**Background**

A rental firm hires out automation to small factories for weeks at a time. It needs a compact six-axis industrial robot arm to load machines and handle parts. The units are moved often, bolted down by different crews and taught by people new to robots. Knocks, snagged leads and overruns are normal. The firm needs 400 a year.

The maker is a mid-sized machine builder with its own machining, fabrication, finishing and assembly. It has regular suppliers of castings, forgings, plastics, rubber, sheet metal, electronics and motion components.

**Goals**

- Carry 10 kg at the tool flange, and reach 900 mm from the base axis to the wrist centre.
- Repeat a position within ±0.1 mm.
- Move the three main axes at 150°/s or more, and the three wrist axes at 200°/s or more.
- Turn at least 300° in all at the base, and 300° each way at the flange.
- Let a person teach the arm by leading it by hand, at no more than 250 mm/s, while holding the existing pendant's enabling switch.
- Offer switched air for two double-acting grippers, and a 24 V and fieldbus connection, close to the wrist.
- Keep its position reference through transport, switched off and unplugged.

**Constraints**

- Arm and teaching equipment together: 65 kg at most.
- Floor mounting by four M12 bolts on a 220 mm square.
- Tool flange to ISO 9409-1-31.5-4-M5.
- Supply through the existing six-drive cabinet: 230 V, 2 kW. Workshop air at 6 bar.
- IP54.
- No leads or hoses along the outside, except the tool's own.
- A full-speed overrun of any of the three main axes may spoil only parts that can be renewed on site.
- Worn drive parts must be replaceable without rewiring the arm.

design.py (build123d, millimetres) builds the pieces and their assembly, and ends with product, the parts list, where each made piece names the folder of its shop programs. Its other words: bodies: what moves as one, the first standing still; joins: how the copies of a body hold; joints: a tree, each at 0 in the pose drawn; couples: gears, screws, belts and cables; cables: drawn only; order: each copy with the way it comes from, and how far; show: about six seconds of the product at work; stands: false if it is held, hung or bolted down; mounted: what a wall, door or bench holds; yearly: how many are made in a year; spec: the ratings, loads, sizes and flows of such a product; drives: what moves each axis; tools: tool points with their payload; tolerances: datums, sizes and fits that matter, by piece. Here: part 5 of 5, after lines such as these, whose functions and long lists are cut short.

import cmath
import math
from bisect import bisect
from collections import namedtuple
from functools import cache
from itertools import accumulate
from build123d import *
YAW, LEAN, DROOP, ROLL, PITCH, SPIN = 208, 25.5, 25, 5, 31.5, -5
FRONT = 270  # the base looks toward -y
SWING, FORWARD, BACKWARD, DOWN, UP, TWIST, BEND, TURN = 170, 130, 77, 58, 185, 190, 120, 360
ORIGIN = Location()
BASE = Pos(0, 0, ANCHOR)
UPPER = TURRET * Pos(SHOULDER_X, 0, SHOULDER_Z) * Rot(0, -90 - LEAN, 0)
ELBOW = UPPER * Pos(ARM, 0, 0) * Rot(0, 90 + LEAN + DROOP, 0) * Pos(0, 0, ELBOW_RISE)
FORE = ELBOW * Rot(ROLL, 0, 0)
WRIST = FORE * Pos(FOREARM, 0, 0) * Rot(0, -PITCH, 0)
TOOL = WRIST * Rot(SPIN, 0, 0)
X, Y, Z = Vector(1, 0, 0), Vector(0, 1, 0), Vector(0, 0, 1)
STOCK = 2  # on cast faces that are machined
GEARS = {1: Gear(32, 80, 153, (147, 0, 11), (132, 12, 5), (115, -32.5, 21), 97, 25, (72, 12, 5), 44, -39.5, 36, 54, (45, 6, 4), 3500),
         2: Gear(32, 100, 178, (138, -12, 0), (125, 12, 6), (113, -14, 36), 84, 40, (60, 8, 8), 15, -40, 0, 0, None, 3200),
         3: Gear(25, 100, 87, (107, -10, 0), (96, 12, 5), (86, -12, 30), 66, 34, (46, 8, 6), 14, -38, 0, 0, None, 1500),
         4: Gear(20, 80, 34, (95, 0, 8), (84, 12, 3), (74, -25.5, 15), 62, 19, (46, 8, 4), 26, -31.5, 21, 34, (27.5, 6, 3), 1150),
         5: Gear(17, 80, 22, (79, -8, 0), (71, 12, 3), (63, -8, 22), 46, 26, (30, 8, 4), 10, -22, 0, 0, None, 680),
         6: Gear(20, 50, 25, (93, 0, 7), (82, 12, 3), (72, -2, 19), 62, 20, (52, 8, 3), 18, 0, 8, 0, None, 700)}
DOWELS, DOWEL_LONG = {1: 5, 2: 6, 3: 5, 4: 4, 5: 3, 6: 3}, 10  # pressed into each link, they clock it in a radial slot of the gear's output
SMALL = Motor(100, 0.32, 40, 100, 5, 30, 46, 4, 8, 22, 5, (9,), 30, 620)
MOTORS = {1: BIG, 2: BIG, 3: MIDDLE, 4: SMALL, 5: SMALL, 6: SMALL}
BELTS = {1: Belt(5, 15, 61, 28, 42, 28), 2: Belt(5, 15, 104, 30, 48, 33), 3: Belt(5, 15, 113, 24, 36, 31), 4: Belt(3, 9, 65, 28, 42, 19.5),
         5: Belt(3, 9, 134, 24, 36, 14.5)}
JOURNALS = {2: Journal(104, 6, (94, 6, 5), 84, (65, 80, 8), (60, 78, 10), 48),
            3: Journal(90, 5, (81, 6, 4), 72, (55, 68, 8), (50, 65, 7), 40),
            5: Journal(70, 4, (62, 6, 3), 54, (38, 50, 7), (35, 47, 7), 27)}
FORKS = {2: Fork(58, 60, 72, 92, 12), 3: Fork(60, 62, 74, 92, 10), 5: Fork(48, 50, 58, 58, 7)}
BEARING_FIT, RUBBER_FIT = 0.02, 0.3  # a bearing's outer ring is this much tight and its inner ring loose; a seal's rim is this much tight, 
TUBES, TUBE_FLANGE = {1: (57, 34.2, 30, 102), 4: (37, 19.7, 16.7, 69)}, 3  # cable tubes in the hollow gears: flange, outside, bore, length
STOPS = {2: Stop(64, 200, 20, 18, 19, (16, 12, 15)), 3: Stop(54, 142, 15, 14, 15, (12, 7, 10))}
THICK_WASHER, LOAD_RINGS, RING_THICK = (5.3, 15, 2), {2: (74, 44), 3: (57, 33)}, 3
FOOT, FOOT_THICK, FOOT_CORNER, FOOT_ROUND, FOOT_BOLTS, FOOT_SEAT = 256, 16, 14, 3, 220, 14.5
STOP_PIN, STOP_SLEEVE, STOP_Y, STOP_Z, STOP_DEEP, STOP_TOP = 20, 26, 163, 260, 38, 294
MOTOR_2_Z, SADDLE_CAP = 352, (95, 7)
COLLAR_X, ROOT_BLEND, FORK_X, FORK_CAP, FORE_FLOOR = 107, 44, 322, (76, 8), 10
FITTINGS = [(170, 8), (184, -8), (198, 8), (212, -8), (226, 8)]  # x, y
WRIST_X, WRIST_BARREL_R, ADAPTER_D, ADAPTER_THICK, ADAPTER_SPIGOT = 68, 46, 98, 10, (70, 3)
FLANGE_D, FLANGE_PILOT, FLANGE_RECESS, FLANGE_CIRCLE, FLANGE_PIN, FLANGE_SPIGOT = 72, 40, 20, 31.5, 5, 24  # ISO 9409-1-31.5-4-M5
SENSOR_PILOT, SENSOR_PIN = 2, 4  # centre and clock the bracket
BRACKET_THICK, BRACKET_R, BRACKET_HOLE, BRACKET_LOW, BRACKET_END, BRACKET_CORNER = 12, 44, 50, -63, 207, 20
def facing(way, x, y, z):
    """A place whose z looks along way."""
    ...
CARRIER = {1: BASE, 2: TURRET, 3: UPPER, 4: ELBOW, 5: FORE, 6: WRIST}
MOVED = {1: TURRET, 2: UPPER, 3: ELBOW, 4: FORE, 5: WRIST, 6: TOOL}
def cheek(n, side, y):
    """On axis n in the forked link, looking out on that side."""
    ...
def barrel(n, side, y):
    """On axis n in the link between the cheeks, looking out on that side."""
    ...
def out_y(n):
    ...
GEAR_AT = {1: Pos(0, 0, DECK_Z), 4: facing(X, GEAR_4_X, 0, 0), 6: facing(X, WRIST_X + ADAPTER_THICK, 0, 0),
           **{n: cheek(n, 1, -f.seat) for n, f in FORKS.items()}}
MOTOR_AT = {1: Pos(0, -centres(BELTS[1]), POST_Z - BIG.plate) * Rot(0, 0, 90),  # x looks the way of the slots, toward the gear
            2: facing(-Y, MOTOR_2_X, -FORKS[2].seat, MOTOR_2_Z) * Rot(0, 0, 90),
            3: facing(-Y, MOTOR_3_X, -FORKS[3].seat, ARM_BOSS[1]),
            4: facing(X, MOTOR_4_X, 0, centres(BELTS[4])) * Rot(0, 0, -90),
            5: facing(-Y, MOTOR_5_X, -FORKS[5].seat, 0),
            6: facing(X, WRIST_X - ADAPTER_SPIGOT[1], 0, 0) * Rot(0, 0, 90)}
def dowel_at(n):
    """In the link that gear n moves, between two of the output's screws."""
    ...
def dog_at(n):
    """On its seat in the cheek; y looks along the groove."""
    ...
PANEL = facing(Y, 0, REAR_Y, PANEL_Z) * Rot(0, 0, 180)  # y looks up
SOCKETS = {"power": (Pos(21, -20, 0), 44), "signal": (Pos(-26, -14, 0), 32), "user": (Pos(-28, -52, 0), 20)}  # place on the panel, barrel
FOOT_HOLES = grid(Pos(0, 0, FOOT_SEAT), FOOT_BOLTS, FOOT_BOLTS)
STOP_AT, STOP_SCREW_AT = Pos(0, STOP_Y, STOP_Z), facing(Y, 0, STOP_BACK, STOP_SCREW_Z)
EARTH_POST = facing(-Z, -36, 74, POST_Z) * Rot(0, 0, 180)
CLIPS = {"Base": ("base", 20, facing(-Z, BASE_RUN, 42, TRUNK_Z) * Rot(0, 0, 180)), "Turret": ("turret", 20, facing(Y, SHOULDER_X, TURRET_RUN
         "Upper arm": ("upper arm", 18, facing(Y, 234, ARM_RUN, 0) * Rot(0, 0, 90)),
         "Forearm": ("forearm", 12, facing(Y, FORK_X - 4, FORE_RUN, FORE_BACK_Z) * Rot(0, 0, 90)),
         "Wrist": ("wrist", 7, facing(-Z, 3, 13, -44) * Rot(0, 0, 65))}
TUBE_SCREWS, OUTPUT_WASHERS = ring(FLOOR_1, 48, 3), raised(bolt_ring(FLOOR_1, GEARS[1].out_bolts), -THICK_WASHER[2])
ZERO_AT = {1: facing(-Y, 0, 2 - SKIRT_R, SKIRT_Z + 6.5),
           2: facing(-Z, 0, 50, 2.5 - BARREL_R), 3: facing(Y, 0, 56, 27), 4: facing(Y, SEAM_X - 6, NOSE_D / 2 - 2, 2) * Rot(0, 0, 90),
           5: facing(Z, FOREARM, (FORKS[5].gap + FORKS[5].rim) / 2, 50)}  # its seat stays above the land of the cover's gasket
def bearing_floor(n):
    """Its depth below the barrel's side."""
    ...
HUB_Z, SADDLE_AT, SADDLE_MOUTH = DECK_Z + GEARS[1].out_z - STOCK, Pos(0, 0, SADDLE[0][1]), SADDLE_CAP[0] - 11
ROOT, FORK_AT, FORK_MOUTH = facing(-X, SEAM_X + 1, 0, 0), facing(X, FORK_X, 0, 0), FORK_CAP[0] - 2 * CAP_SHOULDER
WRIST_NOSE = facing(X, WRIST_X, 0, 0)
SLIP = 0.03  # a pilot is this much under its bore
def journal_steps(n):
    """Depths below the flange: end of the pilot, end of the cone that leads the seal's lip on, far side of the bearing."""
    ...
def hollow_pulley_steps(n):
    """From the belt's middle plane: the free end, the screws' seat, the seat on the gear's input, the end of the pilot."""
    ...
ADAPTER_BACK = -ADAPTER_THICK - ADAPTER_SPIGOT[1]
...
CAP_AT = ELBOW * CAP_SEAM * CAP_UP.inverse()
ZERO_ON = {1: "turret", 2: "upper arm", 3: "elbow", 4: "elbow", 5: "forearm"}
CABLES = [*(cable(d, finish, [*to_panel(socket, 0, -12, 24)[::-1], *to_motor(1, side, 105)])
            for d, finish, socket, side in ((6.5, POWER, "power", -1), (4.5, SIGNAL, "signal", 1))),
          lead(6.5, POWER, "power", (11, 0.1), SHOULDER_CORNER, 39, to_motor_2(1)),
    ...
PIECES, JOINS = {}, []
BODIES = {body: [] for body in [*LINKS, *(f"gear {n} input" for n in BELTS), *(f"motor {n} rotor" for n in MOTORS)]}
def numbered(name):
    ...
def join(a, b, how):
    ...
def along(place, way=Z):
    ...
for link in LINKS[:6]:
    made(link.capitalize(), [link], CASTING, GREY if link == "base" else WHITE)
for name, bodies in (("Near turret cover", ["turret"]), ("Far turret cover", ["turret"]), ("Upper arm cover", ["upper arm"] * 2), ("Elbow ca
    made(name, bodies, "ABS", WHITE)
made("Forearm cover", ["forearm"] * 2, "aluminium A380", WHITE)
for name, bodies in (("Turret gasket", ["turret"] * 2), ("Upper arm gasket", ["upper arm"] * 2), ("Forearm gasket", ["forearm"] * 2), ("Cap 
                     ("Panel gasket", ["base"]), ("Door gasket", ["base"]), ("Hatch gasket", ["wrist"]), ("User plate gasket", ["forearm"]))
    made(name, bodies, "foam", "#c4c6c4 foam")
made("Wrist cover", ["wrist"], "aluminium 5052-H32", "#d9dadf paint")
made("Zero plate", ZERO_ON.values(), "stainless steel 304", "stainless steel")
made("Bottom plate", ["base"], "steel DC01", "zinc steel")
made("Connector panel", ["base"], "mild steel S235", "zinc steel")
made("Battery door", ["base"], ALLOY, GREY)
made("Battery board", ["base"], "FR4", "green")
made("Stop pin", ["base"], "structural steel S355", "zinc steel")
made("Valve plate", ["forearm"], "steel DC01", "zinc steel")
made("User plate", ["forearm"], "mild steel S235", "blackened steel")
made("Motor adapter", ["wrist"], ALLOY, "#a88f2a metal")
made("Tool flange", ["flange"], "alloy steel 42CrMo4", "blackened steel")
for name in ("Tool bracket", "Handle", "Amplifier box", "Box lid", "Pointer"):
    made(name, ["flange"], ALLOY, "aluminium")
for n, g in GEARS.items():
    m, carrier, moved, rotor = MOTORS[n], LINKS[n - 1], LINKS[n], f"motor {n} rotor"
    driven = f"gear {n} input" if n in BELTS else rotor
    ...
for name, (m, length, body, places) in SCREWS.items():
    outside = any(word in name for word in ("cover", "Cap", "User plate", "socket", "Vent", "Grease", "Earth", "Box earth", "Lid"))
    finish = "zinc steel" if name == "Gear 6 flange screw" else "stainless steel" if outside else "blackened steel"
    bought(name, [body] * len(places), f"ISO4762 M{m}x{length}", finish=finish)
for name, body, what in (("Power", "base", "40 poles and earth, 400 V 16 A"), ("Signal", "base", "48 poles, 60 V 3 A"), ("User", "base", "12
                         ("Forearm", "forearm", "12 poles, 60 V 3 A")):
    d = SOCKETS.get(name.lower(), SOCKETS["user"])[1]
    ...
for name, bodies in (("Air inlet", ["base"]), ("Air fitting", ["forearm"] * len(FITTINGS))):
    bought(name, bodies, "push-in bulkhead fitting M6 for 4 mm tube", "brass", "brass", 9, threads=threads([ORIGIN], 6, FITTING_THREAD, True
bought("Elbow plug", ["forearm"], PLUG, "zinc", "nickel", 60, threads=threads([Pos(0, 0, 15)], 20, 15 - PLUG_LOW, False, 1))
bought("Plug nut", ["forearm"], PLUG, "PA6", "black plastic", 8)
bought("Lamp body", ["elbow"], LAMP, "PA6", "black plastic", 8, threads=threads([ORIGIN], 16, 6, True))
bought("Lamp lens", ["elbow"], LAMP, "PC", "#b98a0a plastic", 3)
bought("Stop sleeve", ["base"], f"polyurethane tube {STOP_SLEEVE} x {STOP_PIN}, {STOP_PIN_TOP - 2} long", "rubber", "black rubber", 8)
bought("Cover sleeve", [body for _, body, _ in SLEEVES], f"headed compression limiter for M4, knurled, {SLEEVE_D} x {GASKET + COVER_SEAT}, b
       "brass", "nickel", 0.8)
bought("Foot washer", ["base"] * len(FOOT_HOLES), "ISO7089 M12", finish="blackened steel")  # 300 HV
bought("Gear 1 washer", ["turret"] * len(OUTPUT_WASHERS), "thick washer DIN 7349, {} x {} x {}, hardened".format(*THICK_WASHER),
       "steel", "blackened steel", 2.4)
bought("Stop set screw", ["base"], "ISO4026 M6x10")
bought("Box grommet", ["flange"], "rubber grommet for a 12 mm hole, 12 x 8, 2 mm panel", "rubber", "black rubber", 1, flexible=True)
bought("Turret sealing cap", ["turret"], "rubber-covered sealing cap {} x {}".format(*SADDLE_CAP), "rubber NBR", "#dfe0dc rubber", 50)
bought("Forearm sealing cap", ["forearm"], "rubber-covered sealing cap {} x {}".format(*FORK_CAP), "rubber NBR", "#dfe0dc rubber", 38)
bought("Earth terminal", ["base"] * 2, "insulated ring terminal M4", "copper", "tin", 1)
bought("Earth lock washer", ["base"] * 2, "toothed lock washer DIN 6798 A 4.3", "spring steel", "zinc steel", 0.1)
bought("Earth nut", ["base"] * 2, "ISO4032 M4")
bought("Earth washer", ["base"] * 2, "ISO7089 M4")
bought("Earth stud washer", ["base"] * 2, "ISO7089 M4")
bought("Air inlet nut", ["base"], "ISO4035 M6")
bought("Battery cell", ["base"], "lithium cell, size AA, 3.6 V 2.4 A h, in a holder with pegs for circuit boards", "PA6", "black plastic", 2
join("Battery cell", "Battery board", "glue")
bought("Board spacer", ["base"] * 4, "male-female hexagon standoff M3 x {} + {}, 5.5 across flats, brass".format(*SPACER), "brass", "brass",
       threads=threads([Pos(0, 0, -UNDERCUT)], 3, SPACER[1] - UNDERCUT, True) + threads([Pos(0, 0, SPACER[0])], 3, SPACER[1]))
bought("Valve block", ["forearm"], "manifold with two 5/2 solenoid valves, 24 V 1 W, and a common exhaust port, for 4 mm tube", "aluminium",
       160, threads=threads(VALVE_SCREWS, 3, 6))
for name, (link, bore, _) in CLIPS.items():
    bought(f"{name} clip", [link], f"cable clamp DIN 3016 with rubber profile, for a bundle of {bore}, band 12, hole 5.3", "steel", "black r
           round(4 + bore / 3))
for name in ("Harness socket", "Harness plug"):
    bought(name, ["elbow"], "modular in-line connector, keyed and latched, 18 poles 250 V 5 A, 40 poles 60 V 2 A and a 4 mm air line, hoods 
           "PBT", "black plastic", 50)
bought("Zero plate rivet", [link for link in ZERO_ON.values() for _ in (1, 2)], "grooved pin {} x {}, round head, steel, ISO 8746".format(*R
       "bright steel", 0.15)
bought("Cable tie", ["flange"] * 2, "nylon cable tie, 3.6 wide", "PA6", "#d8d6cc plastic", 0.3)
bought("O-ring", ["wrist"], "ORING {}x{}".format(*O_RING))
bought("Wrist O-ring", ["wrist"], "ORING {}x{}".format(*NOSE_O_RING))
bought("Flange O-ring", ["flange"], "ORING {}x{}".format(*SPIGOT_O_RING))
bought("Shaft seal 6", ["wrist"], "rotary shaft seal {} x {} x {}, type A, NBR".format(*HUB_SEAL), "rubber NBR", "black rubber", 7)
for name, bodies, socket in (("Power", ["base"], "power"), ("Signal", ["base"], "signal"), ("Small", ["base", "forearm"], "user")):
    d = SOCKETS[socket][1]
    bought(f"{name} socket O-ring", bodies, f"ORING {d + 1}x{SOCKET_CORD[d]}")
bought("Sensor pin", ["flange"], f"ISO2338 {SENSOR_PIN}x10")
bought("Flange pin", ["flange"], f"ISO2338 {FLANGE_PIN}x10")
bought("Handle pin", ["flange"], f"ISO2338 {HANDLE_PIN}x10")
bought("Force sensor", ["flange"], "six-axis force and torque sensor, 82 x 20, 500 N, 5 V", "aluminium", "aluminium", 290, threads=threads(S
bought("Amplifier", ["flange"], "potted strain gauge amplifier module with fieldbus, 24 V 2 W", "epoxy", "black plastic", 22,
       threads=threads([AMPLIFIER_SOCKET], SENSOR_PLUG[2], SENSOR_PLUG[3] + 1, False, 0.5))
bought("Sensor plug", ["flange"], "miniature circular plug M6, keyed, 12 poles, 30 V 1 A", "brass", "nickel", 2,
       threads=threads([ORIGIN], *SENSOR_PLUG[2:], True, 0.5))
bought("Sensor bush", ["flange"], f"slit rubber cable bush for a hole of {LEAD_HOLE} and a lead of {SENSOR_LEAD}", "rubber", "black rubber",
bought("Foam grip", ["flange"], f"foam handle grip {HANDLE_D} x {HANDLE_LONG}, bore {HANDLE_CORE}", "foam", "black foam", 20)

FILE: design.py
for k, (cover, *_) in enumerate(SLEEVES):
    join(f"Cover sleeve-{k + 1}", cover, "press")
for k, link in enumerate(ZERO_ON.values()):
    join(f"Zero plate-{k + 1}", link.capitalize(), "glue")
    for rivet in (1, 2):
        join(f"Zero plate rivet-{2 * k + rivet}", link.capitalize(), "press")
for a, b, how in (("Stop sleeve", "Stop pin", "glue"), ("Sensor pin", "Tool bracket", "press"), ("Turret sealing cap", "Turret", "press"),
                  ("Forearm sealing cap", "Forearm", "press"), ("Flange pin", "Tool flange", "press"),
                  ("Handle pin", "Tool bracket", "press"), ("Foam grip", "Handle", "glue"), ("Amplifier", "Amplifier box", "glue"),
                  ("Box grommet", "Amplifier box", "snap"), ("Shaft seal 6", "Motor adapter", "press"), ("Sensor bush", "Tool bracket", "press")):
    join(a, b, how)


# ---------------------------------------------------------------- axes
AXES = ["base turn", "shoulder", "elbow", "forearm roll", "wrist pitch", "flange roll"]
POSE = [YAW - FRONT, -LEAN, LEAN + DROOP, ROLL, -PITCH, SPIN]
# With the guiding tool on, the controller's tool limits keep axis 5 within 90 degrees toward the handle, 100 clear of the forearm; the arm is then led at
# 250 mm a second at most, and only while the other hand holds the enabling switch of the cabinet's pendant.
# Axis 6 is then kept within 60 degrees each way, so that the grip can't come over the plug on top of the forearm
RANGES = [(-SWING, SWING), (-BACKWARD, FORWARD), (-UP, DOWN), (-TWIST, TWIST), (-BEND, BEND), (-TURN, TURN)]
# N m lasting and peak, and degrees a second. Peak is the lesser of what the motor gives and what the gear bears at starts and stops. Lasting is within the
# motor's rating and 1.26 times the gear's, at which the gear reaches its full life with its input at a mean 1000 rpm: life goes with 1 / (torque^3 x speed).
RATINGS = [(167, 395, 237), (216, 433, 180), (108, 204, 180), (27, 74, 250), (26, 43, 244), (11, 33, 576)]
JOINTS, COUPLES, DRIVES = [], [], []
for n, name in enumerate(AXES, 1):
    carrier, gear, motor = LINKS[n - 1], CARRIER[n] * GEAR_AT[n], CARRIER[n] * MOTOR_AT[n]
    hinge = lambda joint, moves, place: {"name": joint, "type": "hinge", "on": carrier, "moves": moves, "at": list(place.position), "axis": along(place)}
    rotor, driven = f"motor {n} rotor", f"gear {n} input" if n in BELTS else f"motor {n} rotor"
    JOINTS += [{**hinge(name, LINKS[n], gear), "range": [limit - POSE[n - 1] for limit in RANGES[n - 1]]}, hinge(driven, driven, gear)]
    COUPLES.append({"follows": driven, "drive": name, "ratio": -GEARS[n].ratio, "between": [f"Gear {n} wave generator-1", f"Gear {n} output-1"], "unit": True})
    if n in BELTS:
        JOINTS.append({**hinge(rotor, rotor, motor), "axis": along(gear)})
        COUPLES.append({"follows": rotor, "drive": driven, "between": [f"Motor {n} pulley-1", f"Gear {n} pulley-1"], "belt": f"Belt {n}-1"})
    DRIVES.append({"joint": name, "by": [f"Motor {n} stator-1", f"Motor {n} rotor-1"], **dict(zip(("rated", "peak", "speed"), RATINGS[n - 1])), "brake": True})


# ---------------------------------------------------------------- order of assembly
def put(names, way=None, travel=40):
    names = [numbered(name) for name in ([names] if isinstance(names, str) else names)]
    return {"put": names, **({"from": way, "travel": travel} if way else {})}


def several(name, places, first=1):
    return [f"{name}-{first + k}" for k in range(len(places))]


def screw(name, far=4):
    _, length, _, places = SCREWS[name]
    return {"put": several(name, places), "from": along(places[0]), "travel": length + far}


def tied(*names):
    return {"put": list(names), "in_place": "tied"}


def unit(name, steps, way, travel):
    """Built on the bench, then put in as one."""
    return [{"group": name, "steps": steps}, put("@" + name, way, travel)]


def gear_parts(n):
    return [f"Gear {n} {part}" for part in ("housing", "output", "wave generator")]


def motor_parts(n):
    return [f"Motor {n} {part}" for part in ("stator", "brake", "encoder", "rotor")]


def gear_steps(n):
    gear = CARRIER[n] * GEAR_AT[n]
    fixing = screw(f"Gear {n} pulley screw") if n in TUBES else put(f"Gear {n} set screw", along(pulley_screw(n, 1)[0]))
    return [*unit(f"gear {n}", [put(gear_parts(n)), put(f"Gear {n} pulley", along(gear, -Z)), fixing], along(gear, Z if n in TUBES else -Z), 130),
            screw(f"Gear {n} flange screw")]


def motor_steps(n):
    motor = CARRIER[n] * MOTOR_AT[n]
    steps = unit(f"motor {n}",
                 [put(motor_parts(n)), put(f"Motor {n} plate", along(motor)), screw(f"Motor {n} screw", MOTORS[n].length),
                  put(f"Motor {n} pulley", along(motor)), put(f"Motor {n} set screw", along(pulley_screw(n, 0)[0]))],
                 along(motor, Z if n in FORKS else -Z), 200)
    if n == 4:  # lowered behind the gear, to pass the bosses of the cap
        steps[1] = {"put": ["@motor 4"], "path": [along(ELBOW, move) for move in (X * -30, Z * -10, X * -160)]}
    # With the motor slid in, the belt is hooked round the motor's pulley and pushed onto the gear's, which has no flanges. Motors 2, 3 and 5 lie open: they are
    # drawn out with a spring balance, and screwed down. The eccentrics of motors 1 and 4 go in at their slack side, and are turned by a tubular spanner through
    # which the key reaches their screws, until the free span, plucked with a rod beside the plate, sounds its note
    steps.append({"put": [f"Belt {n}-1"], "in_place": "wound"})
    for seats, part, fixing in zip(plate_seats(n), ("washer", "eccentric"), ("plate", "eccentric")):
        if seats:
            steps += [put(several(f"Motor {n} {part}", seats), along(CARRIER[n] * seats[0]), 10), screw(f"Motor {n} {fixing} screw")]
    return steps


def dog_steps(n):
    buffers = [put(f"Axis {n} stop buffer-{k + 1}", along(place, Y), 15) for k, place in enumerate(buffers_at(n))]
    return [*unit(f"stop {n}", [put(f"Axis {n} stop dog"), *buffers], along(CARRIER[n] * dog_at(n)), 70), screw(f"Axis {n} stop screw")]


def fork_steps(n):
    """The inner link slides between the cheeks; the gear goes in from the far side, and bearing, seal and journal from the near one."""
    support = [put(names, along(journal_at(n)), 90) for names in ([f"Bearing {n} inner ring", f"Bearing {n} outer ring"], f"Shaft seal {n}", f"Journal {n}")]
    spreader = [put(f"Gear {n} load ring", along(journal_at(n)), 130)] * (n in LOAD_RINGS)
    return [*gear_steps(n), *spreader, screw(f"Gear {n} output screw"), *support, screw(f"Journal {n} screw"),
            *(dog_steps(n) if n in STOPS else []), *motor_steps(n)]


def clip_steps(name):
    link, _, place = CLIPS[name]
    hatch = {"put": ["Wrist clip-1"], "path": [along(WRIST, move) for move in (Z * -3, Y * -8, Z * -40)]}
    return [hatch if link == "wrist" else put(f"{name} clip", along(FRAMES[link] * place), 150), screw(f"{name} clip screw")]


def earth_steps(k, place, name):
    return [*(put(f"Earth {word}-{k}", along(place), 10) for word in ("lock washer", "terminal", "washer")), screw(name)]


def cover_unit(cover, way, travel):
    """A moulded cover gets its sleeves on the bench."""
    sleeves = [f"Cover sleeve-{k + 1}" for k, (name, *_) in enumerate(SLEEVES) if name == numbered(cover)]
    return unit(cover.lower(), [put(cover), put(sleeves, way, 60)], way, travel) if sleeves else [put(cover, way, travel)]


def cover_steps(link, covers):
    return [step for k, (word, side) in enumerate((("Near", Y), ("Far", -Y))) for way in [along(FRAMES[link], side)]
            for step in (put(f"{link.capitalize()} gasket-{k + 1}", way, 60), *cover_unit(covers[k], way, 60), screw(f"{word} {link} cover screw"))]


def link_unit(n, way, travel, *more):
    """The link that gear n moves, with its dowel."""
    name = LINKS[n].capitalize() if n < 6 else "Tool flange"
    return unit(LINKS[n], [put(name), put(f"Gear {n} dowel", along(MOVED[n] * dowel_at(n)), 12), *more], way, travel)


REAR, INWARD, TOP, AHEAD, UPWARD, ONWARD = along(PANEL), along(PANEL, -Z), along(FORE), along(TOOL, X), along(BASE), along(FORE, X)
ORDER = [put("Base"), screw("Left lug screw"), screw("Right lug screw"), *gear_steps(1), *motor_steps(1),
         put("V-ring 1", UPWARD), *link_unit(1, UPWARD, 60, put(several("Gear 1 washer", OUTPUT_WASHERS), UPWARD, 340)), screw("Gear 1 output screw"),
         put("Cable tube 1", UPWARD, 400), screw("Cable tube 1 screw"), put("Turret sealing cap", UPWARD, 200),
         *link_unit(2, along(UPPER, X), 260), *fork_steps(2), screw("Vent screw"),
         *link_unit(3, along(UPPER, X), 260), *fork_steps(3), put(["Lamp body", "Lamp lens"], along(ELBOW)), *gear_steps(4), *motor_steps(4),
         put("Cable tube 4", ONWARD, 90), *link_unit(4, ONWARD, 60, put("V-ring 4", along(FORE, -X), 15)), screw("Gear 4 output screw"),
         put("Forearm sealing cap", ONWARD, 200), *link_unit(5, ONWARD, 160), *fork_steps(5),
         *unit("axis 6", [put("Motor adapter"), put("Shaft seal 6", AHEAD), put("Wrist O-ring", along(WRIST, -X)), put(motor_parts(6), along(WRIST, -X)),
                          screw("Motor 6 screw", SMALL.length), put("O-ring", AHEAD), put(gear_parts(6), AHEAD), screw("Grease plug screw")], AHEAD, 130),
         screw("Gear 6 flange screw"), screw("Wave generator screw", 20),
         *link_unit(6, AHEAD, 40, put("Flange pin", AHEAD), put("Flange O-ring", along(TOOL, -X), 10)), screw("Gear 6 output screw"),
         *unit("valves", [put("Valve plate"), put("Valve block", along(FORE, Y)), screw("Valve screw")], along(FORE, -Y), 100), screw("Valve plate screw"),
         put([f"Air fitting-{k + 1}" for k in range(len(FITTINGS))], TOP),
         put("User plate gasket", TOP), put("User plate", TOP), screw("User plate screw"), put("Small socket O-ring-2", TOP),
         # The harness is threaded now, and then clipped and plugged
         *unit("user socket", [put("Forearm socket"), put("Forearm plug", along(FORE, -Z), 10)], TOP, 40), screw("Forearm socket screw"),
         put(["Harness socket", "Harness plug"], along(ELBOW, -X), 60), screw("Harness socket screw"), *(step for name in CLIPS for step in clip_steps(name)),
         *earth_steps(2, EARTH_POST, "Base earth screw"),
         put("Panel gasket", REAR),
         *unit("panel", [put("Connector panel"), put([f"{word} socket O-ring" for word in ("Power", "Signal", "Small")], REAR),
                         *(step for word in map(str.capitalize, SOCKETS)
                           for step in (put(f"{word} socket", REAR), screw(f"{word} socket screw"), put(f"{word} plug", INWARD, 10))),
                         put("Air inlet", REAR), put("Air inlet nut", INWARD),
                         *earth_steps(1, EARTH_PLACE, "Earth screw"),
                         *(put(f"Earth {word}", REAR) for word in ("nut-1", "stud washer-1", "stud washer-2", "nut-2"))], REAR, 60),
         screw("Panel screw"), put("Bottom plate", [0, 0, -1]), screw("Bottom plate screw"),
         *unit("door", [put("Battery door"), put("Door gasket", INWARD), put([f"Board spacer-{k + 1}" for k in range(4)], INWARD),
                        *unit("board", [put("Battery board"), put("Battery cell", INWARD, 20)], INWARD, 40),
                        screw("Board screw")], REAR, 60), screw("Door screw"),
         *unit("stop", [put("Stop pin"), put("Stop sleeve", UPWARD)], UPWARD, 45), put("Stop set screw", REAR, 15),
         *(put(names, along(FRAMES[ZERO_ON[n]] * place), 5)
           for n, place in ZERO_AT.items() for names in (f"Zero plate-{n}", [f"Zero plate rivet-{2 * n - k}" for k in (1, 0)])),
         *cover_steps("turret", ["Near turret cover", "Far turret cover"]), *cover_steps("upper arm", ["Upper arm cover-1", "Upper arm cover-2"]),
         *cover_steps("forearm", ["Forearm cover-1", "Forearm cover-2"]),
         put("Cap gasket", along(CAP_AT, Y)), *cover_unit("Elbow cap", along(CAP_AT, Y), 70), screw("Cap screw"), put("Hatch gasket", along(WRIST, -Z)),
         put("Wrist cover", along(WRIST, -Z)), screw("Wrist cover screw"),
         put("Force sensor", AHEAD), screw("Sensor screw"),
         *unit("tool", [put("Tool bracket"), put("Sensor pin", along(TOOL, -X), 12),
                        *unit("box", [put("Amplifier box"), put("Amplifier", AHEAD, 60), put("Box grommet", along(TOOL, Y), 12), tied("Cable tie-2"),
                                      screw("Box earth screw")], AHEAD, 40), screw("Box screw"),
                        put("Handle pin", along(TOOL, -Z)), put("Handle", along(TOOL, -Z)), screw("Handle screw"), put("Foam grip", along(TOOL, -Z), 170)],
               AHEAD, 40), screw("Bracket screw"), put("Sensor plug", AHEAD), put("Sensor bush", along(TOOL, -X), 12),
         *unit("lid", [put("Box lid"), put("Pointer", AHEAD), screw("Pointer screw")], AHEAD, 20), screw("Lid screw"),
         put(["Elbow plug", "Plug nut"], TOP), tied("Cable tie-1"),
         *({"put": [f"Foot {word}-{k + 1}"], "path": [[0, 0, 40], [p.position.X, p.position.Y, 0]]}
           for k, p in enumerate(FOOT_HOLES) for word in ("washer", "bolt"))]


# ---------------------------------------------------------------- bands closer than ISO 2768-mK, in each piece's own frame
def band(place, depth, size, d, position=0.05, ra=1.6):
    return {"at": list((place * Pos(0, 0, -depth)).position), "size": size, "position": position, "ra": ra, "d": d}


def level(place, d, within=0.1):
    """A face that lies at the place, d across."""
    return {"at": list((place * Pos(0, d / 2, 0)).position), "place": within}


def pilot_bands(n, place):
    return [band(place, 1, "H7", GEARS[n].out), band(dowel_at(n), 2, "H7", DOWELS[n])]


BANDS = {"Base": [band(GEAR_AT[1], 5, "H7", GEARS[1].body[0]), band(STOP_AT, 10, "H8", STOP_PIN, 0.3)],
         "Turret": [*pilot_bands(1, facing(-Z, 0, 0, HUB_Z)), band(SADDLE_AT, 4, "H8", SADDLE_CAP[0], 0.3)],
         "Upper arm": [], "Elbow": [band(GEAR_AT[4], 5, "H7", GEARS[4].body[0])], "Forearm": [*pilot_bands(4, ROOT), band(FORK_AT, 4, "H8", FORK_CAP[0], 0.3)],
         "Wrist": [band(WRIST_NOSE, 2, "H7", ADAPTER_SPIGOT[0])],
         "Motor adapter": [band(ORIGIN, 1.2, "H7", GEARS[6].body[0], 0.02), band(ORIGIN, -ADAPTER_BACK - 1, "H7", SMALL.pilot, 0.02),
                           band(ORIGIN, ADAPTER_THICK + 1, "js6", ADAPTER_SPIGOT[0] - SLIP, 0.03), band(ORIGIN, 5, "H8", HUB_SEAL[1], 0.03)],
         "Tool flange": [band(FLANGE_PIN_AT, 2, "H7", FLANGE_PIN), band(Pos(0, 0, FLANGE_HIGH), 2, "H7", FLANGE_RECESS, 0.03),
                         band(Pos(0, 0, FLANGE_HIGH), 1.5, "js7", FLANGE_PILOT - 0.02, 0.03), band(ORIGIN, 0.7, "js6", SPIGOT_D, 0.03),
                         band(ORIGIN, -sum(SPIGOT_GROOVE[1:]) / 2, "h9", SPIGOT_GROOVE[0])],
         "Tool bracket": [band(SENSOR_FACE, 1.5, "H7", BRACKET_HOLE), band(SENSOR_PIN_AT, 2, "H7", SENSOR_PIN)],
         "Stop pin": [band(ORIGIN, 10, "h8", STOP_PIN_D, 0.1, 3.2)]}
for n in BELTS:
    BANDS[f"Motor {n} plate"] = [band(ORIGIN, -1, "H7", MOTORS[n].pilot, 0.1)]
for n in TUBES:
    BANDS[f"Gear {n} pulley"] = [band(Pos(0, 0, hollow_pulley_steps(n)[3]), 1, "H7", GEARS[n].in_end)]

for n, j in JOURNALS.items():
    f, g, near = FORKS[n], GEARS[n], barrel(n, 1, FORKS[n].side)
    for side, d in ((-1, g.body[0]), (1, j.pilot)):
        BANDS[LINKS[n - 1].capitalize()] += [band(cheek(n, side, f.seat), 4, "H7", d), level(cheek(n, side, f.seat), d + 3)]
    BANDS[LINKS[n].capitalize()] += [*pilot_bands(n, barrel(n, -1, out_y(n) + STOCK)), level(barrel(n, -1, out_y(n)), g.out - 2),
                                     band(near, 4, "H8", j.seal[1]), band(near, j.seal[2] + 4, "JS7", j.bearing[1] - BEARING_FIT),
                                     level(near * Pos(0, 0, -bearing_floor(n)), j.bearing[1] - 1)]
    pilot, shoulder, _ = journal_steps(n)
    BANDS[f"Journal {n}"] = [band(ORIGIN, 4, "js6", j.pilot - SLIP, 0.03), band(ORIGIN, pilot + 3, "h9", j.seal[0], ra=0.8),
                             band(ORIGIN, shoulder + 4, "js6", j.bearing[0] - BEARING_FIT, 0.03), level(Pos(0, 0, -shoulder), j.bearing[0] + 0.7)]


def pose(seconds, *angles):
    return {"move": {name: angle - drawn for name, angle, drawn in zip(AXES, angles, POSE)}, "seconds": seconds}


product = {
    "name": "Six-axis industrial robot arm, 10 kg, 900 mm, with hand-guiding tool",
    "yearly": 400,
    "pieces": PIECES,
    "bodies": BODIES,
    "joins": JOINS,
    "joints": JOINTS,
    "couples": COUPLES,
    "drives": DRIVES,
    "tools": [{"on": "Tool flange-1", "at": list((TOOL * SENSOR_AT).position), "payload_kg": 10}],
    "cables": CABLES,
    "order": ORDER,
    "tolerances": {name: {"general": "ISO 2768-mK", "features": bands} for name, bands in BANDS.items()},
    "show": [pose(1.2, -80, 30, 5, 0, 40, 0), pose(0.6, -80, 42, 8, 0, 40, 0), pose(0.7, -70, 10, -10, 0, 30, 30), pose(1.5, 95, 25, -5, 70, 45, 120),
             pose(0.6, 95, 40, 5, 0, 45, 90), pose(1.6, *POSE)],
    "stands": False,
    "mounted": ["Base-1", *(f"Foot bolt-{k + 1}" for k in range(4))],
    "spec": {"grams": 58000, "volts": 230, "watts": 2000, "ip": 54, "mates": [["Tool flange-1", f"PCD {FLANGE_CIRCLE}"], ["Base-1", f"holes {FOOT_BOLTS}"]]},
}
